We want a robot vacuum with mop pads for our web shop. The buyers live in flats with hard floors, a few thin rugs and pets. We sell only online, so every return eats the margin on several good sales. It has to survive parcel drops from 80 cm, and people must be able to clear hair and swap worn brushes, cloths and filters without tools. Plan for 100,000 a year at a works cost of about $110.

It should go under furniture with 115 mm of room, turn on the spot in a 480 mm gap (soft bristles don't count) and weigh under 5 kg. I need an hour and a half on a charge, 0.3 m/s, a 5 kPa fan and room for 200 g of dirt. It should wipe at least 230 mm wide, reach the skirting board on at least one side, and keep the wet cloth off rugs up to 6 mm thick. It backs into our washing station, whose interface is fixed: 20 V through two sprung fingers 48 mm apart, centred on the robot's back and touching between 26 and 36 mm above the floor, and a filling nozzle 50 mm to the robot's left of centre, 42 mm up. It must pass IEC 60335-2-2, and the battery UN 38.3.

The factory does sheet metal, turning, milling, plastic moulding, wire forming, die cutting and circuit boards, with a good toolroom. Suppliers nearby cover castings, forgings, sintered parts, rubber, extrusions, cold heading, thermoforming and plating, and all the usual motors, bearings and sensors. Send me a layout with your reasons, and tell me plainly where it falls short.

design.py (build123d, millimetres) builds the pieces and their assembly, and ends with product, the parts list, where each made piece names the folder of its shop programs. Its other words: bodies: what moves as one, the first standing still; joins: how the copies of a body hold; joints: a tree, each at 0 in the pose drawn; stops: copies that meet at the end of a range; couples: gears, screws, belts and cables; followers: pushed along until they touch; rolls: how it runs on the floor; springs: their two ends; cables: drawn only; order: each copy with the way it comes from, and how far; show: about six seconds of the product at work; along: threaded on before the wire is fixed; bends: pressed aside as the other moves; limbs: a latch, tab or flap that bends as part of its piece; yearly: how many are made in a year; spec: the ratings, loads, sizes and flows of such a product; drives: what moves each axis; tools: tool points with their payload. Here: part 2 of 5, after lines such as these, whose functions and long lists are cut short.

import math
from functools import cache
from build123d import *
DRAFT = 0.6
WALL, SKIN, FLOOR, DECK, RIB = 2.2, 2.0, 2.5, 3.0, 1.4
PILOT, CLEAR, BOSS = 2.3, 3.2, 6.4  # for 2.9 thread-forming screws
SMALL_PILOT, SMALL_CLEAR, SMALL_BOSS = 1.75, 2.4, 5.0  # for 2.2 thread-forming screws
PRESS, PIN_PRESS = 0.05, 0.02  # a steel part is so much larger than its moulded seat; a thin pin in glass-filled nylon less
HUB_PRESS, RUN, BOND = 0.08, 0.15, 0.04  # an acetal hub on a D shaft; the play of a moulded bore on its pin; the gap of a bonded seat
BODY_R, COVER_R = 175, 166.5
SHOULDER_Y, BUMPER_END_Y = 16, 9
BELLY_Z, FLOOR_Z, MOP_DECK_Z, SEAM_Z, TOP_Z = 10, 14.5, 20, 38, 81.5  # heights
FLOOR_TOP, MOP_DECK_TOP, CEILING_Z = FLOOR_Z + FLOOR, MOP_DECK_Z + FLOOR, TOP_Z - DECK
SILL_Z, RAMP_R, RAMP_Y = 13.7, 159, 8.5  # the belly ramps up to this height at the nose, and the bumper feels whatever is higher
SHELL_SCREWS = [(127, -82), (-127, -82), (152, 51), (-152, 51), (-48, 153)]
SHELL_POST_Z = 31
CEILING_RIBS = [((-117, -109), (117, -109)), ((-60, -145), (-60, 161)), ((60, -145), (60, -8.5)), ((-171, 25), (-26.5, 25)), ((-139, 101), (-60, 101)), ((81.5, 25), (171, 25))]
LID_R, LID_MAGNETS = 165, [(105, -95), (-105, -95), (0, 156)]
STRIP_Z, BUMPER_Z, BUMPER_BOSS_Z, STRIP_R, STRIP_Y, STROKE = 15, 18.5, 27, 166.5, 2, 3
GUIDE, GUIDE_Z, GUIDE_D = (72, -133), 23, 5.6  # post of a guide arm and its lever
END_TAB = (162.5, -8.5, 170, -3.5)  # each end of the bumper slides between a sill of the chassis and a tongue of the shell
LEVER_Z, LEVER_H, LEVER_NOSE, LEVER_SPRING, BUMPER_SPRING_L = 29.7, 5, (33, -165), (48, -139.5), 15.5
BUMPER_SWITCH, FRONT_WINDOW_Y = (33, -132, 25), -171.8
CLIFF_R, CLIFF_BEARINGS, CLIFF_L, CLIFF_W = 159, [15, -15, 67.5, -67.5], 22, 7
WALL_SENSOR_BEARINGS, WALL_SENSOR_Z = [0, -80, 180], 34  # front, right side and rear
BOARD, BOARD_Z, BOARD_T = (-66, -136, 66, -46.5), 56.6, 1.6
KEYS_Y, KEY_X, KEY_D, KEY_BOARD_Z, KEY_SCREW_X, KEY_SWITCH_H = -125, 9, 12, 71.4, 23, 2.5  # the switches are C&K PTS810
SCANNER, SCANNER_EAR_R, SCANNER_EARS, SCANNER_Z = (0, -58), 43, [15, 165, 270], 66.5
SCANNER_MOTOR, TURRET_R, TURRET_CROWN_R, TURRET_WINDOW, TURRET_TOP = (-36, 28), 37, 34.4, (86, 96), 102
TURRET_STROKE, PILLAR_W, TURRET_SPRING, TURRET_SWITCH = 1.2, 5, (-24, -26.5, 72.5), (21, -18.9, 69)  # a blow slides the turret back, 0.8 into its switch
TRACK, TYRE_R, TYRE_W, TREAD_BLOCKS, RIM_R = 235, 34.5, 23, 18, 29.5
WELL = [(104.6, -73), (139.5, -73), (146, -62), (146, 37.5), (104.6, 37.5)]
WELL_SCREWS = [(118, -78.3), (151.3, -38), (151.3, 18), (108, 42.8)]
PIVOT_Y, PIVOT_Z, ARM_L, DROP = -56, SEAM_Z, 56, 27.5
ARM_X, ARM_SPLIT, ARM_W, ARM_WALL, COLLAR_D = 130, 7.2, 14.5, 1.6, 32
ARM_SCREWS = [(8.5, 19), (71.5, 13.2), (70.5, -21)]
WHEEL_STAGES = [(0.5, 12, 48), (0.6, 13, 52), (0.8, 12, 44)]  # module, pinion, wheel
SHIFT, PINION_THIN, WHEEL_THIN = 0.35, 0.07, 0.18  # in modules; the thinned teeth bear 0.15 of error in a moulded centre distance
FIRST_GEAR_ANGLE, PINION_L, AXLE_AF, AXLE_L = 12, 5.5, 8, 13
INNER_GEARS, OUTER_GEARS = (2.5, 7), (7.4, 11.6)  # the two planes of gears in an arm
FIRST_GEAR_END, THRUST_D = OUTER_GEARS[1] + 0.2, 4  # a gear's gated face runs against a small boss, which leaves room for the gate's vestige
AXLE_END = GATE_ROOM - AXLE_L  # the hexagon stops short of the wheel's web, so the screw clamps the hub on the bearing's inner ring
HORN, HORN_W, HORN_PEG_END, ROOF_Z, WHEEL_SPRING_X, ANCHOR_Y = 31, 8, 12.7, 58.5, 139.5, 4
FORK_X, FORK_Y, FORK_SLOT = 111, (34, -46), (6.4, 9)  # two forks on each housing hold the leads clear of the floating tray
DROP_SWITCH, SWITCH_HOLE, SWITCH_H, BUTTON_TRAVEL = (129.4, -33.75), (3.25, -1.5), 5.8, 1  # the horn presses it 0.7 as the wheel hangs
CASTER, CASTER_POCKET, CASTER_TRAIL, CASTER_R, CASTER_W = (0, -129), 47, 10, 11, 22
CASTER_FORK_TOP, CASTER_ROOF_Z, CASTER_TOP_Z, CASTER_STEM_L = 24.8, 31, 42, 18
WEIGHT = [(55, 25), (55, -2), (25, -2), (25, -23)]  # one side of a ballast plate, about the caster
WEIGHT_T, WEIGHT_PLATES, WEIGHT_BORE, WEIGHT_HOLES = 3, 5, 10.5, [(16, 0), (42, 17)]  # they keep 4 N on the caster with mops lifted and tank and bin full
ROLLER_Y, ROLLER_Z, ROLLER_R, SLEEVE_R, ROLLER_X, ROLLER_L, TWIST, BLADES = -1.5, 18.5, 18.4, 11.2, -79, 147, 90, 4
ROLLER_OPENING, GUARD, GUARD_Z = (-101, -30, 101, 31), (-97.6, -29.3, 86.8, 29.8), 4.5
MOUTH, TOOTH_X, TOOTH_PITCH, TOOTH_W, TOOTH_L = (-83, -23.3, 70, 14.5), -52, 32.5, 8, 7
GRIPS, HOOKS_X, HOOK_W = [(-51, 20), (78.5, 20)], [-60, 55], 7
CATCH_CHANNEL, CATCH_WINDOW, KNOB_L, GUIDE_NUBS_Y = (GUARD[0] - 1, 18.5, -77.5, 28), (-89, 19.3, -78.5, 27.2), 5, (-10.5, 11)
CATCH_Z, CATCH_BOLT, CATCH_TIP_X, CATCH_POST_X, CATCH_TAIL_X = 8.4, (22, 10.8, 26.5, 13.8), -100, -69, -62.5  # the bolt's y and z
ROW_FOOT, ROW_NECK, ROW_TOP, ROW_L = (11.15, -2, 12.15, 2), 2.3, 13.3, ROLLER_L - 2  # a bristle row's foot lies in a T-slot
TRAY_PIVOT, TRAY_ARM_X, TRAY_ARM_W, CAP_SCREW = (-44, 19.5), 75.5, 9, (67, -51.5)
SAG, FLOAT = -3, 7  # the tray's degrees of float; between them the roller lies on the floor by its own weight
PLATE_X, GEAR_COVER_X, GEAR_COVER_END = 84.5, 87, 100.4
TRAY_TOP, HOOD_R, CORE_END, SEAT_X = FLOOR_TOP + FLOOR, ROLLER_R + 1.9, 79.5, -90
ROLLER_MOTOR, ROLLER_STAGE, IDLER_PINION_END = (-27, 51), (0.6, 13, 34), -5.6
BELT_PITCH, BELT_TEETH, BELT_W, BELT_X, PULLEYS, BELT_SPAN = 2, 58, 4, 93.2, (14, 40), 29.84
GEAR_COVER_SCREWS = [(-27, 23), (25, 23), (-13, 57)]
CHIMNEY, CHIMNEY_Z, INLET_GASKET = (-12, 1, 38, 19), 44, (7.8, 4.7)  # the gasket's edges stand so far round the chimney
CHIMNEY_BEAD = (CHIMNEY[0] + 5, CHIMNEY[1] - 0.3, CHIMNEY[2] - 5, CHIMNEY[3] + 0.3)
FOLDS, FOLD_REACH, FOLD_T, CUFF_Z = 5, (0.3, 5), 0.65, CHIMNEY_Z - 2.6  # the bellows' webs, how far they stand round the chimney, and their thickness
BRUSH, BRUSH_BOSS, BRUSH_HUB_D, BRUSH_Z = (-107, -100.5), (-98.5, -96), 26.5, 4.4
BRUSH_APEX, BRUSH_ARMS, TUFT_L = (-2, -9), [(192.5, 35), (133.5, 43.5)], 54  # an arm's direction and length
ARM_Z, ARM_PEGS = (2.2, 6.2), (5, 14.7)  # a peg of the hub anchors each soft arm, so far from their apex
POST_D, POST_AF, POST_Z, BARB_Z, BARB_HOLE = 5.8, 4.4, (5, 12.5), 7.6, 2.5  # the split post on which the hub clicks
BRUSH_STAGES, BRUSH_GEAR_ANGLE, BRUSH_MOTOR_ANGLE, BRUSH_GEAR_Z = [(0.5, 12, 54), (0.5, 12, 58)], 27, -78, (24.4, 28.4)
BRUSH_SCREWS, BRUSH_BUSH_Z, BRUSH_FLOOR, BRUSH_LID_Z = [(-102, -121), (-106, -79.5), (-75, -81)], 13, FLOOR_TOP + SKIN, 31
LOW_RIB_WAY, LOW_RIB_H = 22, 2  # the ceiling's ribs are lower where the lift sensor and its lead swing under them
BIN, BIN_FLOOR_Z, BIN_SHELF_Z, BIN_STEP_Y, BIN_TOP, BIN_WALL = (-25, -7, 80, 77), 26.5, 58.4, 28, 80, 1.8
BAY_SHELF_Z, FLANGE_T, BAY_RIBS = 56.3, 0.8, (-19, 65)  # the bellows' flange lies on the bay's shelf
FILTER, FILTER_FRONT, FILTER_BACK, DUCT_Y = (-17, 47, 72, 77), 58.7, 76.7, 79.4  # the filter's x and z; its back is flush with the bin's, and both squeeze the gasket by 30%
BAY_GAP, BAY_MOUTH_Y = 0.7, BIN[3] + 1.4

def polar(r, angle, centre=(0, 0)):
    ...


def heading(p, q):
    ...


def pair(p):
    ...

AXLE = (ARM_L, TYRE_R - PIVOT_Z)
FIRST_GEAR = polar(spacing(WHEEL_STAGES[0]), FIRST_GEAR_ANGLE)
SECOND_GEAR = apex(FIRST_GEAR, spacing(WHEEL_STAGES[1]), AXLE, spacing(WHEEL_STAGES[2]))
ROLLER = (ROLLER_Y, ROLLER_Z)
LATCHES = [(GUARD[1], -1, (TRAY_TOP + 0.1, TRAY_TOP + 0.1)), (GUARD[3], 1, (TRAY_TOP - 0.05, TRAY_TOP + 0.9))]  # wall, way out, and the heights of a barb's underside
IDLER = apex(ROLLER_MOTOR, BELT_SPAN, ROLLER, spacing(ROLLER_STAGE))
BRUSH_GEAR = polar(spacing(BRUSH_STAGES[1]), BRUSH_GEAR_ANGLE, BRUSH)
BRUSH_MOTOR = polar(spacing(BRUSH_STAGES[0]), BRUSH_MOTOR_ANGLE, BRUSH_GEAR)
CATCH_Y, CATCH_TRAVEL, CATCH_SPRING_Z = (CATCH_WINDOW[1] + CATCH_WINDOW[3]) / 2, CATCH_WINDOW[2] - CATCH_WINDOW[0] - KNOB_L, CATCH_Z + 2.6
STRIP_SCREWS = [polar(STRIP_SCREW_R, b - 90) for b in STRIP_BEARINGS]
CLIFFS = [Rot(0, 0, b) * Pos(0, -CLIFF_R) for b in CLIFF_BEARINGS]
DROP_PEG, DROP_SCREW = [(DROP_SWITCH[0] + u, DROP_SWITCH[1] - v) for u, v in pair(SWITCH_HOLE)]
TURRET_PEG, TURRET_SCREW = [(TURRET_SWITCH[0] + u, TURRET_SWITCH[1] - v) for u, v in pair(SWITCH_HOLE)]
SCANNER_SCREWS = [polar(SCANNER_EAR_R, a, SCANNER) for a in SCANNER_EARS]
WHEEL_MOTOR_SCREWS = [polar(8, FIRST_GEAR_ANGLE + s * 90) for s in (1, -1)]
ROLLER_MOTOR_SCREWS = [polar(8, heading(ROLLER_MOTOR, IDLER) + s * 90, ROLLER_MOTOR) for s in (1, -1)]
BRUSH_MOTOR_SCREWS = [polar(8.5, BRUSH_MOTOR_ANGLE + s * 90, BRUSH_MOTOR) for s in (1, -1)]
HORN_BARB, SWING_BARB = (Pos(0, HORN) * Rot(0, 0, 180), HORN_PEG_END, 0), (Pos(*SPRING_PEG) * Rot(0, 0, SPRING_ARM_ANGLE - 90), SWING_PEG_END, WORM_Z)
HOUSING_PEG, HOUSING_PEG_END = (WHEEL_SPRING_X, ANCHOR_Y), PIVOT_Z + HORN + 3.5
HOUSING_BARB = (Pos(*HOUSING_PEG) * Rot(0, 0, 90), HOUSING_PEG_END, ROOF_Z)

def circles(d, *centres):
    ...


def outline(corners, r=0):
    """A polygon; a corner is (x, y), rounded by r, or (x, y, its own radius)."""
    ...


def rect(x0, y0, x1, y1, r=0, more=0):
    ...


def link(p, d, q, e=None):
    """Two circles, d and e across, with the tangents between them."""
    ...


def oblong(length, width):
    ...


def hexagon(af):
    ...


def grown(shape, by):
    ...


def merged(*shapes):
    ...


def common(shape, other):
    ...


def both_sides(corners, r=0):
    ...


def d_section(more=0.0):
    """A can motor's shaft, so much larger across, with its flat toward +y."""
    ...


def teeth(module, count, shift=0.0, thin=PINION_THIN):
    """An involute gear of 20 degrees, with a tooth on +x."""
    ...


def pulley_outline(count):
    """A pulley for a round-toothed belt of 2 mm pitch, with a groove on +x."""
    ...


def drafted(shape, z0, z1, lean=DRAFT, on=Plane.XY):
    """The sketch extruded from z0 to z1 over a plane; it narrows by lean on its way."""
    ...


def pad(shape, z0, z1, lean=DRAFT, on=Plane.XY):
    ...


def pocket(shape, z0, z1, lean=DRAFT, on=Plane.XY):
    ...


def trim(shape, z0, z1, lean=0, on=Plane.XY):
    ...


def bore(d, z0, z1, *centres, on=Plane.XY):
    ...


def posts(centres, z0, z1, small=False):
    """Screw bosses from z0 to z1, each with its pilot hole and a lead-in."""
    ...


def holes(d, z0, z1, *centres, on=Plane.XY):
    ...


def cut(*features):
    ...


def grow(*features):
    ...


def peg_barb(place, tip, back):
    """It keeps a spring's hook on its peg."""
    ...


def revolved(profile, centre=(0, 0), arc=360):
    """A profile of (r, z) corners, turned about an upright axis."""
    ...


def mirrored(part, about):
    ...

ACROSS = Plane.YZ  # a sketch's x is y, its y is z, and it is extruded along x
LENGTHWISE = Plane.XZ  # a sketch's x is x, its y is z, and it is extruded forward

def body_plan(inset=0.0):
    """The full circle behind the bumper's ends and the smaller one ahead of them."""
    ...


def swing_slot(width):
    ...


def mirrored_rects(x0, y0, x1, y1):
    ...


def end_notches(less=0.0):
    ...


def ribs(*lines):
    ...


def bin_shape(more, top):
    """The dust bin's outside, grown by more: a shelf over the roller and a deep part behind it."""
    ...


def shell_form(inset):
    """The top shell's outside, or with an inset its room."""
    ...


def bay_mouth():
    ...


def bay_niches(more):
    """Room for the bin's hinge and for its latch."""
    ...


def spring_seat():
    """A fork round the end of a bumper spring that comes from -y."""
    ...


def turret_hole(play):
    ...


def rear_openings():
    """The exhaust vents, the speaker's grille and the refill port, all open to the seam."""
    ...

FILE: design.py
@cache
def make_top_shell():
    seat = SHELL_POST_Z + SKIN
    with BuildPart() as shell:
        add(shell_form(0))
        add(shell_form(WALL), mode=Mode.SUBTRACT)
        add(Compound(drafted(ribs(*CEILING_RIBS), CEILING_Z - 4, CEILING_Z, -DRAFT)) & shell_form(WALL / 2))
        pocket(swing_slot(LOW_RIB_WAY), CEILING_Z - 4, CEILING_Z - LOW_RIB_H)
        # the bin's bay, open to the bellows below and to the fan duct behind
        add(bin_shape(BAY_GAP + 1.8, TOP_Z))
        grow(bay_niches(1.8), drafted(Pos(TURRET_SPRING[0], TURRET_SPRING[1] + BUMPER_SPRING_L) * (spring_seat() + rect(-2.7, 1, 4.4, 7)), TURRET_SPRING[2] - 3.3, CEILING_Z, -DRAFT))
        cut([bin_shape(BAY_GAP, TOP_Z + 1)], bay_niches(0))
        pocket(round_chimney(FOLD_REACH[1] + 0.3), BAY_SHELF_Z, BAY_SHELF_Z - 3, 0)
        # ribs wedge the bin back against its gasket, and pads carry it
        wedge = outline([(BIN[1] - 1.5, CEILING_Z), (BIN[1] - BAY_GAP, CEILING_Z), (BIN[1], CEILING_Z - 6), (BIN[1] + 0.2, BAY_SHELF_Z), (BIN[1] - 1.5, BAY_SHELF_Z)])
        grow(*[drafted(wedge, x - RIB / 2, x + RIB / 2, 0, ACROSS) for x in BAY_RIBS], holes(6, BIN_FLOOR_Z - BAY_GAP, BIN_FLOOR_Z, *[(x, y) for x in BAY_RIBS for y in (46, 66)]))
        cut(bay_mouth())
        pocket(rect(FILTER[0] - 5.3, BAY_MOUTH_Y - 0.8, FILTER[2] + 5.3, BIN[3] + 5), 20, CEILING_Z)
        # screw wells, and pockets for the lid's magnets
        pad(circles(11, *SHELL_SCREWS), CEILING_Z, SHELL_POST_Z)
        pocket(circles(7.6, *SHELL_SCREWS), TOP_Z, seat)
        bore(CLEAR, SHELL_POST_Z, seat, *SHELL_SCREWS)
        pad(circles(13, *LID_MAGNETS), CEILING_Z, TOP_Z - 6)
        bore(9.8, TOP_Z - 2.5, TOP_Z, *LID_MAGNETS)
        bore(6.1, TOP_Z - 4.5, TOP_Z, *LID_MAGNETS)
        # a finger's notch under the lid's edge, and the tongues that hold the bumper's ends down
        bore(30, TOP_Z - 1.5, TOP_Z, polar(LID_R + 9, 105))
        pad(common(body_plan(0.35) - body_plan(WALL + 0.05), end_notches(0.3)), SEAM_Z, BUMPER_BOSS_Z + 0.3)
        # the scanner's posts, under whose shoulders the turret slides; the turret's switch; keys
        foot, switch_top = SCANNER_Z + SKIN, TURRET_SWITCH[2] + SWITCH_H
        grow(posts(SCANNER_SCREWS, CEILING_Z, foot), drafted(circles(9, *SCANNER_SCREWS) - circles(5, *SCANNER_SCREWS), foot + SKIN + 0.25, CEILING_Z, -DRAFT),
             drafted(circles(SMALL_BOSS, TURRET_PEG, TURRET_SCREW), switch_top, CEILING_Z, -DRAFT), holes(1.9, switch_top - 3, switch_top, TURRET_PEG),
             posts(pair((KEY_SCREW_X, KEYS_Y)), CEILING_Z, KEY_BOARD_Z + BOARD_T, True))
        cut(holes(1.6, switch_top, CEILING_Z + 1.2, TURRET_SCREW), drafted(turret_hole(0.6), CEILING_Z, TOP_Z, 0))
        bore(KEY_D + 0.6, CEILING_Z, TOP_Z, *pair((KEY_X, KEYS_Y)))
        cut(rear_openings())
    return shell.part


@cache
def make_lid():
    with BuildPart() as lid:
        add(revolved([(0, 0), (LID_R, 0), (LID_R - 0.1, DECK, 2), (0, DECK)]))
        pocket(turret_hole(1), 0, DECK, 0)
        bore(KEY_D + 1, 0, DECK, *pair((KEY_X, KEYS_Y)))
        pad(circles(9, *LID_MAGNETS), 0, -2.3, 0)
        bore(6.1, -2.3, -0.3, *LID_MAGNETS)
    return lid.part


@cache
def make_turret_cap():  # it slides rearward only
    foot, (sill, brow), r, crown = SCANNER_Z + SKIN, TURRET_WINDOW, TURRET_R, TURRET_CROWN_R
    seat, button, width = TURRET_SPRING[1] - SCANNER[1], TURRET_SWITCH[1] - SCANNER[1] - 5.1, rect(25, -PILLAR_W / 2, 40, PILLAR_W / 2)
    ears = [polar(SCANNER_EAR_R, a) for a in SCANNER_EARS]
    with BuildPart() as pillar:
        add(revolved([(r - 2.4, sill), (r - 0.2, sill), (r - 0.8, brow), (crown - 1, brow + 2.8), (crown - 1, brow), (crown - 0.2, brow)]))
        trim(width, sill, TURRET_TOP, 1)
    with BuildPart() as rib:
        add(revolved([(r - 2, sill - 10), (crown - 1.9, sill - 6), (crown - 2.2, brow), (crown - 0.2, brow), (r - 2.4, sill), (r - 2, sill)]))
        trim(width, brow, foot, DRAFT)
    with BuildPart() as cap:
        add(revolved([(r - 2.2, foot), (r, foot), (r - 0.2, sill), (r - 2.4, sill)]))
        add(revolved([(0, TURRET_TOP), (crown - 0.3, TURRET_TOP, 3), (crown - 0.2, brow), (crown - 2.2, brow), (crown - 2.3, TURRET_TOP - SKIN, 1), (0, TURRET_TOP - SKIN)]))
        add([Rot(0, 0, a) * part for a in SCANNER_EARS for part in (pillar.part, rib.part)])
        # slotted ears, a lug and peg for the spring, and a lug for the switch
        pad(merged(*[link((0.8 * x, 0.8 * y), 12, (x, y - TURRET_STROKE / 2)) for x, y in ears]) - circles(2 * r - 2), foot, foot + SKIN, 0)
        pocket(merged(*[link((x, y - 0.13), BOSS + 0.3, (x, y + 0.13 - TURRET_STROKE)) for x, y in ears]), foot, foot + SKIN, 0)
        pad(rect(TURRET_SPRING[0] - 2.8, 20, TURRET_SPRING[0] + 2.8, seat) + rect(TURRET_SWITCH[0] - 4.5, 20, TURRET_SWITCH[0] + 0.5, button) - circles(2 * r - 2), TURRET_SPRING[2] + 3, foot, -DRAFT)
        grow(holes(3.4, 1 - seat, -seat - 5, TURRET_SPRING[::2], on=LENGTHWISE))
    return cap.part


@cache
def make_keypad():
    height, keys = CEILING_Z - KEY_BOARD_Z - BOARD_T, pair((KEY_X, 0))
    with BuildPart() as keypad:
        pad(rect(-19, -10, 19, 10, 3), 0, height)
        pad(circles(KEY_D, *keys), height, height + 2 * DECK + 0.3)
        chamfer(keypad.edges().group_by(Axis.Z)[-1], 0.6)
        pocket(rect(-17.5, -8.5, 17.5, 8.5, 1.5), 0, height - 1)
        pocket(circles(KEY_D - 3, *keys), height - 1, height + 4.5)
        pad(circles(3.5, *keys), height + 4.5, KEY_SWITCH_H + 0.1)
    return keypad.part


# ======== Bumper
def bumper_inside():
    return circles(2 * STRIP_R, (0, STRIP_Y)) + rect(-STRIP_R, STRIP_Y, STRIP_R, 30)


@cache
def make_bumper():
    top, lean = TOP_Z - 0.5, 0.7
    section = [(BODY_R - FLOOR, BUMPER_Z), (BODY_R, BUMPER_Z), (BODY_R - lean, top, 6), (160, top), (160, top - 2), (BODY_R - lean - FLOOR, top - 2.8, 3.5)]
    with BuildPart() as bumper:
        add(revolved(section, arc=180).rotate(Axis.Z, 180))
        for s in (1, -1):
            pad(outline([(s * c[0], *c[1:]) for c in section]), 0, -BUMPER_END_Y, 0, LENGTHWISE)
        pocket(bumper_inside(), top - 3, top, 0)
        # bosses for the strip, end tabs, guide arms whose slots widen for a glancing blow, and pads for the levers
        pad(circles(SMALL_BOSS + 0.6, *STRIP_SCREWS), BUMPER_BOSS_Z, BUMPER_Z)
        pad(mirrored_rects(*END_TAB), GUIDE_Z, BUMPER_BOSS_Z, 0)
        bore(SMALL_PILOT, BUMPER_Z, BUMPER_BOSS_Z, *STRIP_SCREWS)
        for s in (1, -1):
            x, y = s * GUIDE[0], GUIDE[1]
            pad(common(link((x, -170), 13, (x, y)), circles(2 * BODY_R - 3)) - link((x, y - STROKE + 1), GUIDE_D + 2.1, (x, y), GUIDE_D + 0.1), GUIDE_Z, BUMPER_BOSS_Z)
            pad(common(rect(s * 27, -175, s * 37, LEVER_NOSE[1] - 2.5), circles(2 * BODY_R - 3)), BUMPER_BOSS_Z, LEVER_Z + 1.5, 0)
        # windows for the front and side sensors
        window = Pos(0, WALL_SENSOR_Z)
        pad(window * oblong(CLIFF_L + 4, CLIFF_W + 4), -FRONT_WINDOW_Y, BODY_R - 1.5, 0, LENGTHWISE)
        pocket(window * oblong(CLIFF_L, CLIFF_W), 170, 180, 0, LENGTHWISE)
        pocket(Pos(-23.5, WALL_SENSOR_Z) * oblong(CLIFF_L, CLIFF_W), -180, -165, 0, ACROSS)
    return bumper.part


@cache
def make_bumper_strip():
    with BuildPart() as strip:
        add(revolved([(160, STRIP_Z), (COVER_R + STROKE + 0.3, STRIP_Z), (BODY_R - 1, SILL_Z), (BODY_R - 0.05, SILL_Z + 0.9), (BODY_R, BUMPER_Z), (160, BUMPER_Z)], arc=180).rotate(Axis.Z, 180))
        reliefs = [p * rect(-16, -10.5, 16, 0, 4) for p in CLIFFS] + [circles(45.2, BRUSH)]
        pocket(merged(bumper_inside(), *reliefs), SILL_Z, BUMPER_Z)
        pocket(circles(4.7, *STRIP_SCREWS), SILL_Z, STRIP_Z + 1.9, 2)
        bore(SMALL_CLEAR, STRIP_Z, BUMPER_Z, *STRIP_SCREWS)
    return strip.part


@cache
def make_bumper_lever():  # the same either way up
    local = lambda x, y: (x - GUIDE[0], y - GUIDE[1])
    nose, knee, seat = local(*LEVER_NOSE), local(LEVER_NOSE[0], -147), local(*LEVER_SPRING)
    plan = merged(circles(10), link((0, 0), 4, (seat[0] + 8, seat[1] - 2)), link((seat[0] + 8, seat[1] - 2), 4, (seat[0] - 5, seat[1] - 2)), link((seat[0] - 5, seat[1] - 2), 4, knee), link(knee, 3.6, nose, 5))
    with BuildPart() as lever:
        pad(plan, -LEVER_H / 2, LEVER_H / 2, 0)
        pad(rect(knee[0] - 0.2, knee[1], knee[0] + 1, -0.5), -2.1, 2.1, 0)  # this flag breaks the optical switch's beam at half the stroke
        pad(circles(3.4, (seat[0], 0)), -seat[1], -seat[1] - 3, 0, LENGTHWISE)
        bore(GUIDE_D + 0.1, -LEVER_H / 2, LEVER_H / 2)
        bore(2.4, -LEVER_H / 2, LEVER_H / 2, nose)
    return lever.part


# ======== Gears
def gear_wheel(stage, z0, z1, hub_d):
    """The large gear of a stage, with its web thinned from both sides."""
    module, _, count = stage
    pad(teeth(module, count, -SHIFT, WHEEL_THIN), z0, z1, 0)
    web = circles(module * (count - 9)) - circles(hub_d)
    cut(drafted(web, z0, z0 + 1.1, 0), drafted(web, z1, z1 - 1.1, 0))


def compound_gear(stage, wheel_z, next_stage, pinion_z, ends):
    """The large gear of one stage and the pinion of the next, to run on a 2 mm pin."""
    module, count, _ = next_stage
    with BuildPart() as gear:
        gear_wheel(stage, *wheel_z, module * (count + 3) + 0.6)
        pad(teeth(module, count, SHIFT), *pinion_z, 0)
        pad(circles(THRUST_D), *ends, 0)
        bore(2 + RUN, *ends)
    return gear.part


@cache
def make_pinion():
    module, count, _ = WHEEL_STAGES[0]
    with BuildPart() as pinion:
        pad(teeth(module, count, SHIFT), 0, PINION_L, 0)
        pocket(d_section(BOND), 0, PINION_L, 0)
    return pinion.part


# ======== Drive wheels; the handed pieces are drawn for the left side
def arm_outline(inset=0.0):
    radii = [13] + [m * (n / 2 + 1 - SHIFT) + 0.6 + ARM_WALL for m, _, n in WHEEL_STAGES]
    axes = [(0, 0), FIRST_GEAR, SECOND_GEAR, AXLE]
    return merged(*[link(axes[k], 2 * (radii[k] - inset + 0.02 * k), axes[k + 1], 2 * (radii[k + 1] - inset)) for k in range(3)])


def arm_lugs():
    return merged(*[link(p, 5.2, polar(4, heading(p, min((FIRST_GEAR, AXLE), key=lambda q: math.dist(p, q))), p)) for p in ARM_SCREWS])

@cache
def make_left_arm():
    with BuildPart() as arm:
        pad(arm_outline() + arm_lugs(), 0, ARM_SPLIT)
        # horn and peg for the spring
        pad(link((0, 0), HORN_W, (0, HORN)), 0, 3, 0)
        pad(circles(4, (0, HORN)), 3, HORN_PEG_END)
        peg_barb(*HORN_BARB)
        # collar round the motor, which is the inner journal, and the boss of the axle's bearing
        pad(circles(COLLAR_D + 0.8), 0, SKIN, 0)
        add(revolved([(14, 0), (COLLAR_D / 2 + 0.4, 0), (COLLAR_D / 2 - 0.05, -28.5), (14.3, -28.5)]))
        pad(circles(23.2, AXLE), 0, -4.5)
        pad(circles(5, SECOND_GEAR), 0, -1.2, 0)  # this and the collar close the seats of the gears' pins
        pocket(arm_outline(ARM_WALL), ARM_SPLIT, SKIN)
        cut(holes(10.1, 0, SKIN), holes(2.8, 0, SKIN, *WHEEL_MOTOR_SCREWS), holes(2 - PIN_PRESS, 0, SKIN, FIRST_GEAR, SECOND_GEAR), holes(SMALL_PILOT, 0, ARM_SPLIT, *ARM_SCREWS),
            [revolved([(0, -4.5), (8, -4.5), (8, -3), (9.5 - PRESS / 2, -3), (9.5 - PRESS / 2, 1.6), (9.8, SKIN), (0, SKIN)], AXLE)])
    return arm.part


def gear_cover_form(inset):
    """The gear cover tapers toward the axle, and its nose is bevelled to swing clear of the well."""
    top = ARM_W - inset
    with BuildPart() as p:
        pad(arm_outline(inset and ARM_WALL), ARM_SPLIT, ARM_W + 1)
        trim(outline([(-20, 0), (-20, top), (50, top), (80, top - 3.6), (80, 0)]), -40, 40, 0, LENGTHWISE)
        pocket(outline([(-20, top - 9.5), (-3, top + 1), (-20, top + 1)]), -20, 20, 0, LENGTHWISE.rotated((0, 0, DROP / 2)))
    return p.part


@cache
def make_left_gear_cover():
    with BuildPart() as cover:
        add(gear_cover_form(0))
        pad(arm_lugs(), ARM_SPLIT, ARM_SPLIT + FLOOR, 0)
        cut([gear_cover_form(SKIN)])
        grow(drafted(circles(7.6), ARM_W - 1, ARM_W - 5.2), drafted(circles(8.4, AXLE), ARM_W - SKIN, ARM_SPLIT + 0.8), holes(5, ARM_W, ARM_W + 0.8, FIRST_GEAR, SECOND_GEAR))
        grow(holes(THRUST_D, ARM_W - SKIN, FIRST_GEAR_END + 0.1, FIRST_GEAR), holes(THRUST_D, ARM_W - SKIN, OUTER_GEARS[1] + 0.1, SECOND_GEAR))
        cut(holes(4 - PRESS, ARM_W - 4, ARM_W), holes(5.1, ARM_SPLIT, ARM_W - 3.2, AXLE), holes(2.02, ARM_SPLIT, ARM_W - 0.25, FIRST_GEAR, SECOND_GEAR), holes(SMALL_CLEAR, ARM_SPLIT, ARM_SPLIT + FLOOR, *ARM_SCREWS))
    return cover.part


@cache
def make_right_arm():
    return mirrored(make_left_arm(), Plane.XY)


@cache
def make_right_gear_cover():
    return mirrored(make_left_gear_cover(), Plane.XY)


@cache
def make_first_gear():
    return compound_gear(WHEEL_STAGES[0], INNER_GEARS, WHEEL_STAGES[1], (INNER_GEARS[1], FIRST_GEAR_END), (SKIN + 0.1, FIRST_GEAR_END))


@cache
def make_second_gear():
    return compound_gear(WHEEL_STAGES[1], OUTER_GEARS, WHEEL_STAGES[2], (INNER_GEARS[0], OUTER_GEARS[0]), (SKIN + 0.1, OUTER_GEARS[1]))


@cache
def make_axle_gear():  # its hexagon carries the wheel's torque, and the wheel's screw locks itself in the thread it forms
    with BuildPart() as gear:
        gear_wheel(WHEEL_STAGES[2], *INNER_GEARS, 12.5)
        add(revolved([(0, -3), (4.7, -3), (5.01, -2.6), (5.01, SKIN), (6.2, SKIN), (6.2, INNER_GEARS[1]), (2.45, INNER_GEARS[1]), (2.45, ARM_W - 3.4), (0, ARM_W - 3.4)]))
        pad(hexagon(AXLE_AF), -3, AXLE_END)
        cut(drafted(circles(PILOT), AXLE_END, -4.5), drafted(circles(2.8), ARM_W - 3.4, -3), drafted(circles(3.1), AXLE_END, AXLE_END + 0.5, 45))
    return gear.part


@cache
def make_wheel():
    """Drawn about the tyre's middle, with the open side, toward the arm, up."""
    half, web = TYRE_W / 2 - 0.5, ARM_X - TRACK / 2 - AXLE_L
    with BuildPart() as wheel:
        add(revolved([(CLEAR / 2, web), (CLEAR / 2, web - SKIN), (3.4, web - SKIN), (3.6, -half), (RIM_R - 0.15, -half), (RIM_R, -1), (RIM_R + 0.8, -0.9), (RIM_R + 0.85, 0), (RIM_R + 0.8, 0.9), (RIM_R, 1), (RIM_R - 0.15, half),
                      (RIM_R - 1.9, half), (RIM_R - 2.2, SKIN - half), (6.4, SKIN - half), (6.15, web + AXLE_L - 3), (3.5, web + AXLE_L - 3), (3.5, web)]))
        pocket(hexagon(AXLE_AF + 0.04), web + AXLE_L - 3, web)
        pad(merged(*[Rot(0, 0, a) * rect(6, -0.6, RIM_R - 1.9, 0.6) for a in range(0, 360, 60)]), SKIN - half, 2)  # ribs
    return wheel.part


@cache
def make_tyre():
    half, base, step = TYRE_W / 2, TYRE_R - 2.3, 360 / TREAD_BLOCKS
    sipes = [polar(TYRE_R - deep, a + side) for a in (-4, -2, 0, 2, 4) for side, deep in ((-0.5, 0), (0, 0.5), (0.5, 0))]
    block = outline([polar(base - 0.3, -8), polar(TYRE_R, -6), *sipes, polar(TYRE_R, 6), polar(base - 0.3, 8)])
    with BuildPart() as tread:
        pad(block, 0, half - 0.4, 0.55)
        cut([revolved([(TYRE_R - 0.3, z), (TYRE_R + 0.2, z - 0.6), (TYRE_R + 0.2, z + 0.6)]) for z in (2.8, 5.6, 8.4)])
    with BuildPart() as tyre:
        add(revolved([(RIM_R - 0.15, 0.5 - half), (RIM_R + 0.3, -half), (base - 0.15, -half), (base, 0), (base - 0.15, half), (RIM_R + 0.3, half), (RIM_R - 0.15, half - 0.5),
                      (RIM_R, 1), (RIM_R + 0.8, 0.9), (RIM_R + 0.85, 0), (RIM_R + 0.8, -0.9), (RIM_R, -1)]))
        rows = [tread.part, tread.part.mirror(Plane.XY)]
        add([Rot(0, 0, (k + row / 2) * step) * rows[row] for row in (0, 1) for k in range(TREAD_BLOCKS)])
    return tyre.part


def housing_form(more):
    """A low hood over the arm and an arch over the tyre."""
    with BuildPart() as arch:
        pad(rect(WELL[0][0] - more, -40, ARM_X + 0.4 + more, 40), PIVOT_Z, 80)
        trim(circles(2 * (TYRE_R + 2 + more), (0, TYRE_R)), 95, 150, 0, ACROSS)
    with BuildPart() as hood:
        add(arch.part)
        pad(rect(90, -80, 160, 50), PIVOT_Z, ROOF_Z + more, 0)
        trim(grown(outline(WELL), more + 0.2), PIVOT_Z, 80, DRAFT)
    return hood.part


@cache
def make_left_wheel_housing():
    top, spring_z = ROOF_Z + SKIN, PIVOT_Z + HORN
    reach = PIVOT_Y + (top - PIVOT_Z) * math.tan(math.radians(DROP)) + HORN_W / 2 / math.cos(math.radians(DROP))
    with BuildPart() as housing:
        add(housing_form(SKIN))
        pad(merged(*[link(p, 7, polar(5, heading(p, (min(max(p[0], 105), 140), min(max(p[1], -60), 30))), p)) for p in WELL_SCREWS]), PIVOT_Z, PIVOT_Z + FLOOR, 0)
        cut([housing_form(0)])
        # the slot's ends stop the horn; a barbed peg takes the spring, a peg and a screw the drop switch
        pocket(rect(ARM_X - 0.4, PIVOT_Y - HORN_W / 2, ARM_X + 13, reach), ROOF_Z - 1, top, 0)
        pad(circles(4, HOUSING_PEG), HOUSING_PEG_END, top, -DRAFT)
        # a cross wall and two gussets carry the spring's peg up to just under its loop
        braces = [rect(WHEEL_SPRING_X + u - 0.8, ANCHOR_Y - 17, WHEEL_SPRING_X + u + 0.8, ANCHOR_Y + 16) for u in (-4.4, 4.4)]
        slopes = outline([(ANCHOR_Y - 16, top), (ANCHOR_Y - 2, spring_z - 1.5), (ANCHOR_Y + 1, spring_z - 1.5), (ANCHOR_Y + 15, top)])
        add(Compound(drafted(merged(rect(ARM_X + 1, ANCHOR_Y - 1.9, WELL[2][0] + 1, ANCHOR_Y + 0.5), *braces), spring_z - 1.5, top, -DRAFT)) & Compound(drafted(slopes, ARM_X, 150, 0, ACROSS)))
        peg_barb(*HOUSING_BARB)
        pad(merged(*[rect(FORK_X + s * FORK_SLOT[0] / 2, y - 2.5, FORK_X + s * (FORK_SLOT[0] / 2 + 1.6), y + 2.5, 0.6) for y in FORK_Y for s in (1, -1)]), top, top + FORK_SLOT[1])
        grow(holes(1.9, top, top + 3, DROP_PEG), drafted(circles(SMALL_BOSS, DROP_SCREW), ROOF_Z, ROOF_Z - 3))
        bore(1.6, ROOF_Z - 3, top, DROP_SCREW)
        cut(holes(COLLAR_D + RUN, 100, 106, (PIVOT_Y, PIVOT_Z), on=ACROSS), holes(4 + RUN, 145, 149, (PIVOT_Y, PIVOT_Z), on=ACROSS), holes(CLEAR, PIVOT_Z, PIVOT_Z + FLOOR, *WELL_SCREWS))
    return housing.part


@cache
def make_right_wheel_housing():
    return mirrored(make_left_wheel_housing(), Plane.YZ)


# ======== Caster
@cache
def make_caster_fork():
    r, cheek, axle = CASTER_POCKET / 2 - 0.9, CASTER_W / 2 + 0.5, (-CASTER_TRAIL, CASTER_R)
    opening = common(rect(-cheek, -30, cheek, 9), circles(60, (0, -27)))
    hood = grown(opening, 2)
    with BuildPart() as room:
        add(revolved([(0, 8), (13, 8, 14), (r - 2.2, 12.6, 4), (r - 2, CASTER_FORK_TOP), (0, CASTER_FORK_TOP)]))
        pocket(hood, 5, CASTER_FORK_TOP)
        pocket(rect(-cheek - 5.4, -CASTER_TRAIL - 3.3, cheek + 5.4, -CASTER_TRAIL + 3.3), 5, CASTER_R + 3.3)
    with BuildPart() as fork:
        add(revolved([(0, 6), (13.5, 6, 16), (r - 0.2, 11.5, 5), (r, CASTER_FORK_TOP), (0, CASTER_FORK_TOP)]))
        pad(rect(-cheek - 5, axle[0] - 4, cheek + 5, axle[0] + 5.5, 2), CASTER_R + 2, 7)  # lugs round the axle's seats
        cut([room.part])
        pad(circles(8), CASTER_FORK_TOP, CASTER_ROOF_Z - 0.05)
        pocket(opening, 5, CASTER_FORK_TOP - SKIN)
        pocket(link((axle[0], 0), 2.9, axle, 3 - PRESS) + outline([(axle[0] + s * u, z) for s, u, z in ((-1, 3, 5), (1, 3, 5), (1, 1.3, 9.5), (-1, 1.3, 9.5))]), -cheek - 3.7, cheek + 3.7, 0, ACROSS)
        bore(4 - PRESS, CASTER_FORK_TOP - SKIN, CASTER_ROOF_Z)
    return fork.part


@cache
def make_caster_roller():
    half = CASTER_W / 2
    side = [(1.68, half), (3.4, half), (3.55, 1.2), (CASTER_R - 2.4, 1.2), (CASTER_R - 2.5, 3), (CASTER_R - 2.6, half), (CASTER_R - 1.3, half)]
    with BuildPart() as roller:
        with BuildSketch(Plane.XZ) as section:
            with BuildLine():
                Polyline(*[(r, -z) for r, z in side[::-1]], (1.55, 0), *side)
                ThreePointArc(side[-1], (CASTER_R, 0), (side[-1][0], -half))
            make_face()
        revolve(axis=Axis.Z)
    return roller.part


def weight_corners():
    return [(x, y, 3) for x, y in WEIGHT + [(-x, y) for x, y in WEIGHT[::-1]]]


@cache
def make_nose_weight():
    with BuildPart() as weight:
        pad(outline(weight_corners()), 0, WEIGHT_T, 0)
        cut(holes(WEIGHT_BORE, 0, WEIGHT_T), holes(CLEAR, 0, WEIGHT_T, *[p for hole in WEIGHT_HOLES for p in pair(hole)]))
    return weight.part


@cache
def make_caster_stem():
    with BuildPart() as stem:
        add(revolved([(0, 1.5), (3.5, 1.5, 0.3), (3.5, 0), (2, 0), (2, 0.4 - CASTER_STEM_L), (1.7, -CASTER_STEM_L), (0, -CASTER_STEM_L)]))
    return stem.part


# ======== Main roller; pieces that lie across are drawn with x rearward, y up and z to the left
def hood(more):
    with BuildPart() as p:
        pad(link((ROLLER_Y, 0), 2 * (HOOD_R + more) + 0.6, ROLLER, 2 * (HOOD_R + more)), -110, 110, 0, ACROSS)
        trim(rect(GUARD[0] - 0.4 - more, -40, PLATE_X - WALL + more, 40), FLOOR_TOP, 50, DRAFT)
    return p.part


def hook_slots():
    return merged(*[rect(x - HOOK_W / 2 - 0.4, y0, x + HOOK_W / 2 + 0.4, y1) for x in HOOKS_X for y0, y1 in ((GUARD[1] - 0.05, GUARD[1] + 2.4), (GUARD[3] - 2.4, GUARD[3] + 0.05))])


def bolt_notch():
    y0, z0, y1, _ = CATCH_BOLT
    return drafted(rect(GUARD[0] - 4, y0 - 0.2, GUARD[0] - 0.1, y1 + 0.2), z0 - 0.05, TRAY_TOP, -DRAFT)


@cache
def make_roller_tray():
    y, z = TRAY_PIVOT
    arm = outline([(y - 10, FLOOR_TOP + 10 * math.tan(math.radians(FLOAT))), (y - 6.5, FLOOR_TOP + 0.9), (y, FLOOR_TOP), (-31, FLOOR_TOP), (-31, z + 1.5), (y - 10, z + 1.5)])
    inner = TRAY_ARM_X - TRAY_ARM_W / 2
    with BuildPart() as tray:
        pad(rect(GUARD[0] - 0.4 - WALL, -33, PLATE_X, 33, 2), FLOOR_TOP, TRAY_TOP, 0)
        add(hood(WALL))
        pad(rect(*CHIMNEY, 5), CHIMNEY_Z, TRAY_TOP, -DRAFT)
        pad(rect(*CHIMNEY_BEAD), CHIMNEY_Z, CHIMNEY_Z - 0.8, 0)  # a bead on each long side, for the bellows' cuff
        grow(drafted(rect(GUARD[0] - 2.6, GUARD[1] + 3, GUARD[0] - 0.4, GUARD[3]), FLOOR_TOP, 8), drafted(merged(*[rect(GUARD[0] - 3.1, v - 2, GUARD[0] - 1, v + 2) for v in GUIDE_NUBS_Y]), TRAY_TOP, 8),
             drafted(merged(*[rect(PLATE_X - 9, u - 2.4, PLATE_X, u + 2.4) for u, _ in GEAR_COVER_SCREWS[:2]]), TRAY_TOP, GEAR_COVER_SCREWS[0][1] + 2.4),
             *[drafted(arm, s * inner, s * (inner + TRAY_ARM_W), 0, ACROSS) + holes(4.45, s * (inner - 5), s * (inner + 1), TRAY_PIVOT, on=ACROSS) for s in (1, -1)])
        cut([hood(0)], drafted(rect(*CHIMNEY, 3, -SKIN), CHIMNEY_Z, 25, 0.55))
        # a cross wall with the seat of the roller's end cap, and the notch for the drive
        add(Compound(drafted(rect(SEAT_X - 1, -30, SEAT_X + 1, 30), 42, FLOOR_TOP)) & hood(1))
        cut(drafted(outline([(ROLLER_Y + s * w, h) for s, w, h in ((-1, 6.15, 16), (1, 6.15, 16), (1, 6.05, ROLLER_Z + 6.05), (-1, 6.05, ROLLER_Z + 6.05))]), SEAT_X - 2, SEAT_X + 2, 0, ACROSS),
            drafted(link((ROLLER_Y, 10), 23.2, ROLLER, 22.9), PLATE_X - 3, PLATE_X + 1, 0, ACROSS),
            holes(SMALL_PILOT, PLATE_X - 8, PLATE_X, *GEAR_COVER_SCREWS[:2], on=ACROSS),
            drafted(hook_slots(), FLOOR_TOP, TRAY_TOP, 0), bolt_notch())
    return tray.part


@cache
def make_pivot_cap():
    reach = TRAY_PIVOT[0] - CAP_SCREW[1]
    with BuildPart() as cap:
        pad(rect(-3.3, -3, 3.3, reach + 3, 1.5), 0, SKIN, 0)
        bore(SMALL_CLEAR, 0, SKIN)
    return cap.part


def belt_case_outline():
    return outline([(GUARD[1], 7.5, 2), (-18, 5, 6), (23, 5, 6), (GUARD[3], 7.5, 2), (GUARD[3], 27, 6), (-10, 67, 8), (-41, 63, 11), (-40, 42, 10), (-31.5, 20, 5), (GUARD[1], 17, 5)])


@cache
def make_gear_plate():
    thick, thrust = GEAR_COVER_X - PLATE_X, BELT_X + IDLER_PINION_END - 0.1 - PLATE_X
    with BuildPart() as plate:
        pad(common(belt_case_outline(), outline([(-60, 19), (-27, 10.3), (-17, 7), (22, 7), (40, 15), (40, 80), (-60, 80)])), 0, thick, 0)
        grow(drafted(circles(22.6, ROLLER), 0, -3.5), posts(GEAR_COVER_SCREWS[2:], thick, thick + 7, True), holes(5, thick, thrust, IDLER))
        cut(holes(10.1, 0, thick, ROLLER_MOTOR), holes(2.8, 0, thick, *ROLLER_MOTOR_SCREWS), holes(5.4, thick - 0.5, thick, *ROLLER_MOTOR_SCREWS), holes(3 - PIN_PRESS, 0, thrust, IDLER), holes(SMALL_CLEAR, 0, thick, *GEAR_COVER_SCREWS[:2]),
            [revolved([(0, -4), (8, -4), (8, thick - 5), (9.5 - PRESS / 2, thick - 5), (9.5 - PRESS / 2, thick - 0.4), (9.8, thick), (0, thick)], ROLLER)])
    return plate.part


@cache
def make_belt_cover():
    depth = GEAR_COVER_END - GEAR_COVER_X
    with BuildPart() as cover:
        pad(belt_case_outline(), 0, depth)
        chamfer(cover.edges().group_by(Axis.Z)[-1], 1.3)
        pocket(grown(belt_case_outline(), -1.8), 0, depth - SKIN)
        # a blind seat for the idler's pin, and wells for the three screws
        grow(holes(6, depth, depth + 1.1, IDLER), drafted(circles(7.4, *GEAR_COVER_SCREWS[:2]), depth - 1, 0), drafted(circles(7.4, *GEAR_COVER_SCREWS[2:]), depth - 1, 7))
        cut(drafted(circles(4.9, *GEAR_COVER_SCREWS[:2]), depth, SKIN), drafted(circles(4.9, *GEAR_COVER_SCREWS[2:]), depth, 7 + SKIN), holes(SMALL_CLEAR, 0, depth, *GEAR_COVER_SCREWS), holes(3.02, 0, depth + 0.15, IDLER))
    return cover.part


@cache
def make_motor_pulley():
    with BuildPart() as pulley:
        pad(pulley_outline(PULLEYS[0]), -0.3, BELT_W + 0.5, 0)
        add(revolved([(0, -0.3), (5.4, -0.3), (5.4, -1.2), (3, -1.2), (2.95, -5.5), (0, -5.5)]))
        pocket(d_section(-HUB_PRESS), -5.5, BELT_W + 0.5, 0)
    return pulley.part


@cache
def make_idler():  # a pulley and the pinion of the spur stage
    module, count, _ = ROLLER_STAGE
    with BuildPart() as idler:
        pad(pulley_outline(PULLEYS[1]), -0.3, BELT_W + 0.5, 0)
        pad(circles(26.8), -1.1, -0.3, 0)
        pocket(circles(20) - circles(6.6), BELT_W + 0.5, 1)
        pad(teeth(module, count, SHIFT), IDLER_PINION_END, -1.1, 0)
        pad(circles(5), IDLER_PINION_END, GEAR_COVER_END - SKIN - 0.1 - BELT_X, 0)
        bore(3 + RUN, -7, 7)
    return idler.part


@cache
def make_roller_gear():
    with BuildPart() as gear:
        gear_wheel(ROLLER_STAGE, 0.5, 4.7, 12)
        add(revolved([(0, -6), (4.7, -6), (5.02, -5.6), (5.02, 0), (6, 0), (6, 4.7), (0, 4.7)]))
        cut(drafted(rect(-2.6, -2.6, 2.6, 2.6), -6, 1), drafted(circles(7), 4.7, 2.7))
    return gear.part


def core_r(x):
    return 9.75 - (x - ROLLER_X + 1) * math.tan(math.radians(DRAFT))


@cache
def make_roller_core():  # drawn along z, which is the robot's x; its flange shuts the bristle rows in
    start = ROLLER_X - 1
    with BuildPart() as core:
        add(revolved([(8 - PRESS / 2, start + 2.1), (8.25, start), (ROW_TOP - 0.5, start), (ROW_TOP - 0.5, ROLLER_X), (core_r(ROLLER_X), ROLLER_X), (core_r(CORE_END), CORE_END), (0, CORE_END), (0, CORE_END - FLOOR), (core_r(CORE_END) - 2.4, CORE_END - FLOOR),
                      (core_r(start) - 2.5, start + 5), (8 - PRESS / 2, start + 5)]))
        pad(rect(-2.5, -2.5, 2.5, 2.5), CORE_END, GEAR_COVER_X)
        pocket(circles(2.2), GEAR_COVER_X, CORE_END, 1)
    return core.part


def twisted(section, length=ROLLER_L, twist=TWIST / ROLLER_L):
    return Solid.extrude_linear_with_rotation(section.faces()[0], (0, 0, 0), (0, 0, length), twist * length)


@cache
def make_roller_blades():
    with BuildPart() as sleeve:
        pad(circles(2 * SLEEVE_R), 0, ROLLER_L, 0)
        blade = twisted(outline([(SLEEVE_R - 0.6, -1), (ROLLER_R - 0.01, -0.5), (ROLLER_R - 0.01, 0.5), (SLEEVE_R - 0.6, 1)]))
        add([Rot(0, 0, k * 360 / BLADES) * blade for k in range(BLADES)])
        # between the blades, a ridge with a T-slot that is blind at the driven end
        ridge = twisted(outline([(SLEEVE_R - 1.2, -3.4), (ROW_TOP, -3.1), (ROW_TOP, 3.1), (SLEEVE_R - 1.2, 3.4)]))
        slot = twisted(rect(*ROW_FOOT, more=0.05) + rect(SLEEVE_R + 0.5, -ROW_NECK / 2, ROW_TOP + 1, ROW_NECK / 2), ROW_L + 0.1)
        add([Rot(0, 0, (k + 0.5) * 360 / BLADES) * ridge for k in range(BLADES)])
        cut([Rot(0, 0, (k + 0.5) * 360 / BLADES) * slot for k in range(BLADES)])
        cut([revolved([(0, 0), (core_r(ROLLER_X) + 0.02, 0), (core_r(ROLLER_X + ROLLER_L) + 0.02, ROLLER_L), (0, ROLLER_L)])])
    return sleeve.part


@cache
def make_bristle_row():
    tufts = 32
    with BuildPart() as row:
        add(twisted(rect(*ROW_FOOT), ROW_L))
        tuft = drafted(rect(-0.7, -1.5, 0.7, 1.5), SLEEVE_R + 0.5, ROLLER_R - 0.1, -3, ACROSS)[0]
        add([Pos(0, 0, z) * Rot(0, 0, z * TWIST / ROLLER_L) * tuft for z in [(k + 0.5) * ROW_L / tufts for k in range(tufts)]])
    return row.part


@cache
def make_end_cap():  # drawn from the roller's end
    with BuildPart() as cap:
        add(revolved([(0, 5), (3.7, 5), (4.02, 4.6), (4.02, 0), (5, 0), (5, -0.5), (11.4, -0.5), (11.4, -2.3), (0, -2.3)]))
        pad(rect(-6, -6, 6, 6, 1), -2.3, -11)
        cut(drafted(rect(-4, -4, 4, 4, 1), -11, -2.3), drafted(circles(4), -2.3, 3))
    return cap.part


def guard_form(inset):
    x0, y0, x1, y1 = GUARD
    low = GUARD_Z + inset
    with BuildPart() as p:
        pad(rect(x0 + inset, y0 + inset, x1 + 5 * bool(inset), y1 - inset), FLOOR_TOP, 0)
        trim(outline([(y0 - 1, low + 3.3), (-18, low, 12), (24, low, 6), (y1 + 1, low + 3), (y1 + 1, 20), (y0 - 1, 20)]), -110, 110, 0, ACROSS)
    return p.part


def bolt_window():
    return drafted(rect(*CATCH_BOLT, more=0.15), GUARD[0] - 20, GUARD[0] + 2.2, 0, ACROSS)


@cache
def make_guard():
    x0, y0, x1, y1 = MOUTH
    with BuildPart() as guard:
        add(guard_form(0))
        cut([guard_form(1.8)], drafted(outline([(-40, 9.7), (-27.5, 9.5), (-17, 6.8), (22, 6.8), (40, 14.6), (40, 20), (-40, 20)]), PLATE_X - 0.3, 90, 0, ACROSS))
        teeth_ = merged(*[rect(TOOTH_X + k * TOOTH_PITCH - TOOTH_W / 2, y0 - 3, TOOTH_X + k * TOOTH_PITCH + TOOTH_W / 2, y0 + TOOTH_L, 1.5) for k in range(4)])
        pocket(outline([(x0, y0, 15), (x1, y0, 15), (x1, y1), (x0, y1)]) - teeth_, 3, 10, 0)
        # four latches, slit free of the walls: square hooks in front, and behind them 30 degree ramps that let go under a finger's 25 N
        for x in HOOKS_X:
            for y, way, (heel, toe) in LATCHES:
                pocket(merged(*[rect(x + s * HOOK_W / 2, y - 3, x + s * (HOOK_W / 2 + 1.3), y + 3) for s in (1, -1)]), FLOOR_TOP, 10)
                barb = [(-1.6, FLOOR_TOP), (0, FLOOR_TOP), (0, heel), (0.55, toe), (0.55, TRAY_TOP + 1.2), (-0.5, TRAY_TOP + 3.2), (-1.5, TRAY_TOP + 3.2)]
                pad(outline([(y + way * u, z) for u, z in barb]), x - HOOK_W / 2, x + HOOK_W / 2, 0, ACROSS)
        # the cradle that holds the roller's end cap up and in
        pad(rect(SEAT_X - 3, ROLLER_Y - 5, SEAT_X - 1.2, ROLLER_Y + 5), FLOOR_TOP, GUARD_Z + 1.8, -DRAFT)
        pad(merged(*[rect(SEAT_X - 1.5, ROLLER_Y + u - 0.7, SEAT_X + 5, ROLLER_Y + u + 0.7) for u in (-3.5, 3.5)]), ROLLER_Z - 6.1, GUARD_Z + 1.8, -DRAFT)
        # the catch's bed, its post and the seat of its spring
        bed = drafted(rect(GUARD[0] + 1, CATCH_CHANNEL[1] - 0.7, CATCH_POST_X + 4, GUARD[3] - 1), CATCH_Z, GUARD_Z + 1, 0)
        seat = drafted(Pos(CATCH_TAIL_X + BUMPER_SPRING_L, CATCH_Y) * Rot(0, 0, -90) * (spring_seat() + rect(-5.5, -4, -4, 2)), CATCH_SPRING_Z + 3, GUARD_Z + 1, -DRAFT)
        add(Compound(bed + seat) & guard_form(0))
        pad(circles(SMALL_BOSS, (CATCH_POST_X, CATCH_Y)), CATCH_Z, CATCH_Z + SKIN + 0.2, 0)
        cut(holes(SMALL_PILOT, GUARD_Z + 1.5, CATCH_Z + SKIN + 0.2, (CATCH_POST_X, CATCH_Y)), bolt_window())
        # finger recess, the catch's channel and window, and studded grips
        recess = [(21, GUARD_Z), (GUARD[3], GUARD_Z + 6), (GUARD[3], GUARD_Z)]
        pad(outline([(20, GUARD_Z + 1.5), (GUARD[3] - 1, GUARD_Z + 7.6), (GUARD[3] - 1, GUARD_Z + 3.3), (24, GUARD_Z + 1.2)]), -10.3, 10.3, 0, ACROSS)
        pocket(outline(recess), -8.5, 8.5, 0, ACROSS)
        cut(drafted(rect(*CATCH_CHANNEL), GUARD_Z, CATCH_Z - 1.8, 0), drafted(rect(*CATCH_WINDOW), GUARD_Z, CATCH_Z, 0))
        studs = [rect(u - 0.45, v - 0.45, u + 0.45, v + 0.45) for u in [1.6 * k for k in range(-3, 4)] for v in (-1.5, 0, 1.5)]
        pocket(merged(*[Pos(*p) * (rect(-6.5, -2.8, 6.5, 2.8) - studs) for p in GRIPS]), GUARD_Z, GUARD_Z + 0.7, 0)
    return guard.part


@cache
def make_guard_catch():
    (x0, y0, _, y1), (v0, z0, v1, z1), top = CATCH_WINDOW, CATCH_BOLT, CATCH_Z + SKIN
    back, heel = GUARD[0] + 2.1, GUARD[0] + 6
    bolt = [(CATCH_TIP_X, z0), (back, z0), (back, top), (heel, top), (heel, z1), (CATCH_TIP_X + 2, z1), (CATCH_TIP_X, z0 + 0.4)]  # ramped, so that the guard clicks in
    with BuildPart() as catch:
        pad(rect(back, y0 - 0.8, CATCH_TAIL_X, y1 + 0.5), CATCH_Z, top, 0)
        pad(rect(x0 + 0.02, y0 + 0.15, x0 + KNOB_L - 0.02, y1 - 0.15, 0.6), CATCH_Z, GUARD_Z + 0.2)
        pad(outline(bolt), -v0, -v1, 0, LENGTHWISE)
        pad(rect(CATCH_TAIL_X - 2, CATCH_Y - 2.8, CATCH_TAIL_X, CATCH_Y + 2.8), top, CATCH_SPRING_Z + 2.4, 0)
        grow(holes(3.4, CATCH_TAIL_X, CATCH_TAIL_X + 4, (CATCH_Y, CATCH_SPRING_Z), on=ACROSS))
        pocket(rect(x0 + 1.5, y0 + 1.6, x0 + KNOB_L - 1.5, y1 - 1.6), top, GUARD_Z + 2)
        pocket(link((CATCH_POST_X - CATCH_TRAVEL, CATCH_Y), SMALL_BOSS + 0.3, (CATCH_POST_X, CATCH_Y)), CATCH_Z, top, 0)
    return catch.part


def lip_section():
    y, top = MOUTH[3], GUARD_Z + 1.8
    return [(y + 3.2, top), (y - 0.05, top), (y - 0.05, 4.2), (y - 2.6, 0.4), (y - 3.6, 0.4), (y - 1.05, 4.5), (y - 1.05, top + 1), (y + 3.2, top + 1)]


@cache
def make_floor_lip():
    with BuildPart() as lip:
        pad(outline(lip_section()), MOUTH[0] + 0.5, MOUTH[2] - 0.5, 0, ACROSS)
    return lip.part


def round_chimney(more):
    return rect(*CHIMNEY, 5 + more, more)


def stacked(profile):
    """A solid round the chimney, through levels of (how far it stands out, z)."""
    with BuildPart() as p:
        for (a, z0), (b, z1) in zip(profile, profile[1:]):
            if z1 != z0:
                pad(round_chimney(a), z0, z1, math.degrees(math.atan((a - b) / abs(z1 - z0))))
    return p.part


def fold_levels():
    """The inside of the bellows, from its cuff to the lip under its flange."""
    (near, far), lip = FOLD_REACH, BAY_SHELF_Z - 1.85
    levels = [CHIMNEY_Z + 0.3 + k * (lip - CHIMNEY_Z - 0.9) / FOLDS for k in range(FOLDS + 1)]
    bend = FOLD_T * math.hypot(far - near, levels[1] - levels[0]) / (levels[1] - levels[0])
    return [(0, CUFF_Z), (0, CHIMNEY_Z), *[((far - bend) if k % 2 else near - bend / 2, z) for k, z in enumerate(levels)], (INLET_GASKET[1] - 0.3, lip)], bend


@cache
def bellows_form():
    (inside, bend), far = fold_levels(), FOLD_REACH[1]
    lip, flange = inside[-1][1], INLET_GASKET[0]
    return stacked([(0.8, CUFF_Z), (0.8, CHIMNEY_Z), *[(u + bend, z) for u, z in inside[2:-1]], (far + 0.8, lip), (far + 0.25, lip), (far + 0.25, BAY_SHELF_Z), (flange, BAY_SHELF_Z), (flange, BAY_SHELF_Z + FLANGE_T)])


@cache
def make_bellows():  # its folds take the tray's float with about 1 N; a lip under the flange snaps into the shelf, and the cuff is stretched over the chimney's bead
    with BuildPart() as bellows:
        add(bellows_form())
        cut([stacked([*fold_levels()[0], (INLET_GASKET[1] - 0.25, BAY_SHELF_Z + FLANGE_T)])])
    return bellows.part


@cache
def make_inlet_gasket():  # the bin squeezes it by a third
    with BuildPart() as gasket:
        pad(round_chimney(INLET_GASKET[0]) - round_chimney(INLET_GASKET[1]), 0, 2, 0)
    return gasket.part


# ======== Side brush; its drive is drawn in place
def brush_case_plan(more=0.0):
    return merged(circles(34.6 + 2 * more, BRUSH), circles(32.6 + 2 * more, BRUSH_GEAR), circles(26 + 2 * more, BRUSH_MOTOR))


def brush_ears():
    return merged(*[link(p, 5.4, polar(7, heading(p, min((BRUSH, BRUSH_GEAR), key=lambda q: math.dist(p, q))), p)) for p in BRUSH_SCREWS])


@cache
def make_brush_case():
    with BuildPart() as case:
        pad(brush_case_plan(), BRUSH_LID_Z, FLOOR_TOP)
        grow(drafted(brush_ears(), BRUSH_LID_Z, BRUSH_LID_Z - SKIN, 0), drafted(circles(13, BRUSH), FLOOR_TOP, BRUSH_BUSH_Z))
        pocket(brush_case_plan(-1.6), BRUSH_LID_Z, BRUSH_FLOOR)
        cut(holes(9 - PRESS, BRUSH_BUSH_Z, BRUSH_FLOOR, BRUSH), holes(11.2, BRUSH_FLOOR - 1, BRUSH_FLOOR, BRUSH), holes(2 - PIN_PRESS, FLOOR_TOP, BRUSH_FLOOR, BRUSH_GEAR), holes(SMALL_CLEAR, BRUSH_LID_Z - SKIN, BRUSH_LID_Z, *BRUSH_SCREWS))
    return case.part

@cache
def make_brush_lid():
    top = BRUSH_LID_Z + SKIN
    with BuildPart() as lid:
        pad(brush_case_plan() + brush_ears(), BRUSH_LID_Z, top, 0)
        pad(brush_case_plan(-1.7) - brush_case_plan(-2.7) - circles(7, *BRUSH_MOTOR_SCREWS), BRUSH_LID_Z, BRUSH_LID_Z - 1.2, 0)
        pad(circles(THRUST_D, BRUSH_GEAR), BRUSH_LID_Z, BRUSH_GEAR_Z[1] + 0.1)
        cut(holes(SMALL_CLEAR, BRUSH_LID_Z, top, *BRUSH_SCREWS), holes(2.2, BRUSH_LID_Z, top, *BRUSH_MOTOR_SCREWS), holes(6.1, BRUSH_LID_Z, top, BRUSH_MOTOR), holes(5.1, BRUSH_LID_Z, top, BRUSH), holes(2.02, BRUSH_GEAR_Z[1], top, BRUSH_GEAR))
    return lid.part


@cache
def make_brush_gear():
    return compound_gear(BRUSH_STAGES[0], BRUSH_GEAR_Z, BRUSH_STAGES[1], (BRUSH_FLOOR + 0.4, BRUSH_GEAR_Z[0]), (BRUSH_FLOOR + 0.1, BRUSH_GEAR_Z[1]))


def brush_post(more=0.0):
    return common(circles(POST_D + more), rect(-4, -(POST_AF + more) / 2, 4, (POST_AF + more) / 2))


@cache
def make_brush_spindle():  # the output gear, with a split post whose flats drive the hub and whose barbs hold it
    (tip, root), flat = POST_Z, POST_AF / 2
    barb = [(flat - 0.5, BARB_Z - 1), (flat, BARB_Z - 1), (flat + 0.42, BARB_Z + 0.2), (flat + 0.42, BARB_Z + 0.6), (flat, BARB_Z + 1.1), (flat - 0.5, BARB_Z + 1.1)]
    with BuildPart() as spindle:
        gear_wheel(BRUSH_STAGES[1], BRUSH_FLOOR + 0.7, 24, 8)
        add(revolved([(0, root), (2.93, root), (2.93, BRUSH_FLOOR + 0.05), (4, BRUSH_FLOOR + 0.05), (4, 24), (3.2, 24), (3.1, BRUSH_LID_Z - 0.1), (2.45, BRUSH_LID_Z - 0.1), (2.45, BRUSH_LID_Z + SKIN), (0, BRUSH_LID_Z + SKIN)]))
        grow(drafted(brush_post() - rect(-4, -1, 4, 1), root, tip), drafted(both_sides(barb), -0.6, 0.6, 0, ACROSS))
        pocket(circles(2.5), BRUSH_LID_Z + SKIN, root + 2)
    return spindle.part


def arms_form():
    return drafted(merged(*[link(BRUSH_APEX, 3.2, polar(14, way, BRUSH_APEX), 7.2) + Pos(*BRUSH_APEX) * Rot(0, 0, way) * outline([(13, -3.4), (length, -2.6), (length, 2.6), (13, 3.4)]) for way, length in BRUSH_ARMS]), *ARM_Z, 3)


def arm_pegs():
    return drafted(circles(1.6, *[polar(reach, way, BRUSH_APEX) for reach, (way, _) in zip(ARM_PEGS, BRUSH_ARMS)]), ARM_Z[1], ARM_Z[0] + 1, 0)


@cache
def moulded_hub():
    r = BRUSH_HUB_D / 2
    with BuildPart() as hub:
        add(revolved([(0, 2.4), (7, 2.4, 20), (r, 3.8, 0.5), (r, BRUSH_Z), (r - 0.15, 12), (r - 1.9, 12), (r - 2.05, 5.6), (7, 4.6), (4.7, 4.6), (4.6, 12), (0, 12)]))
        cut(arms_form(), drafted(Rot(0, 0, BRUSH_PHASE) * brush_post(0.1), 12, POST_Z[0]))
        grow(arm_pegs())
    return hub.part


@cache
def make_brush_hub():
    with BuildPart() as hub:
        add(moulded_hub())
        cut([BARB_DRILL * s for s in holes(BARB_HOLE, -BRUSH_HUB_D / 2 - 6, 1, on=ACROSS)])  # for the post's barbs
    return hub.part


@cache
def moulded_arms():
    with BuildPart() as arms:
        grow(arms_form())
        cut(arm_pegs())
    return arms.part
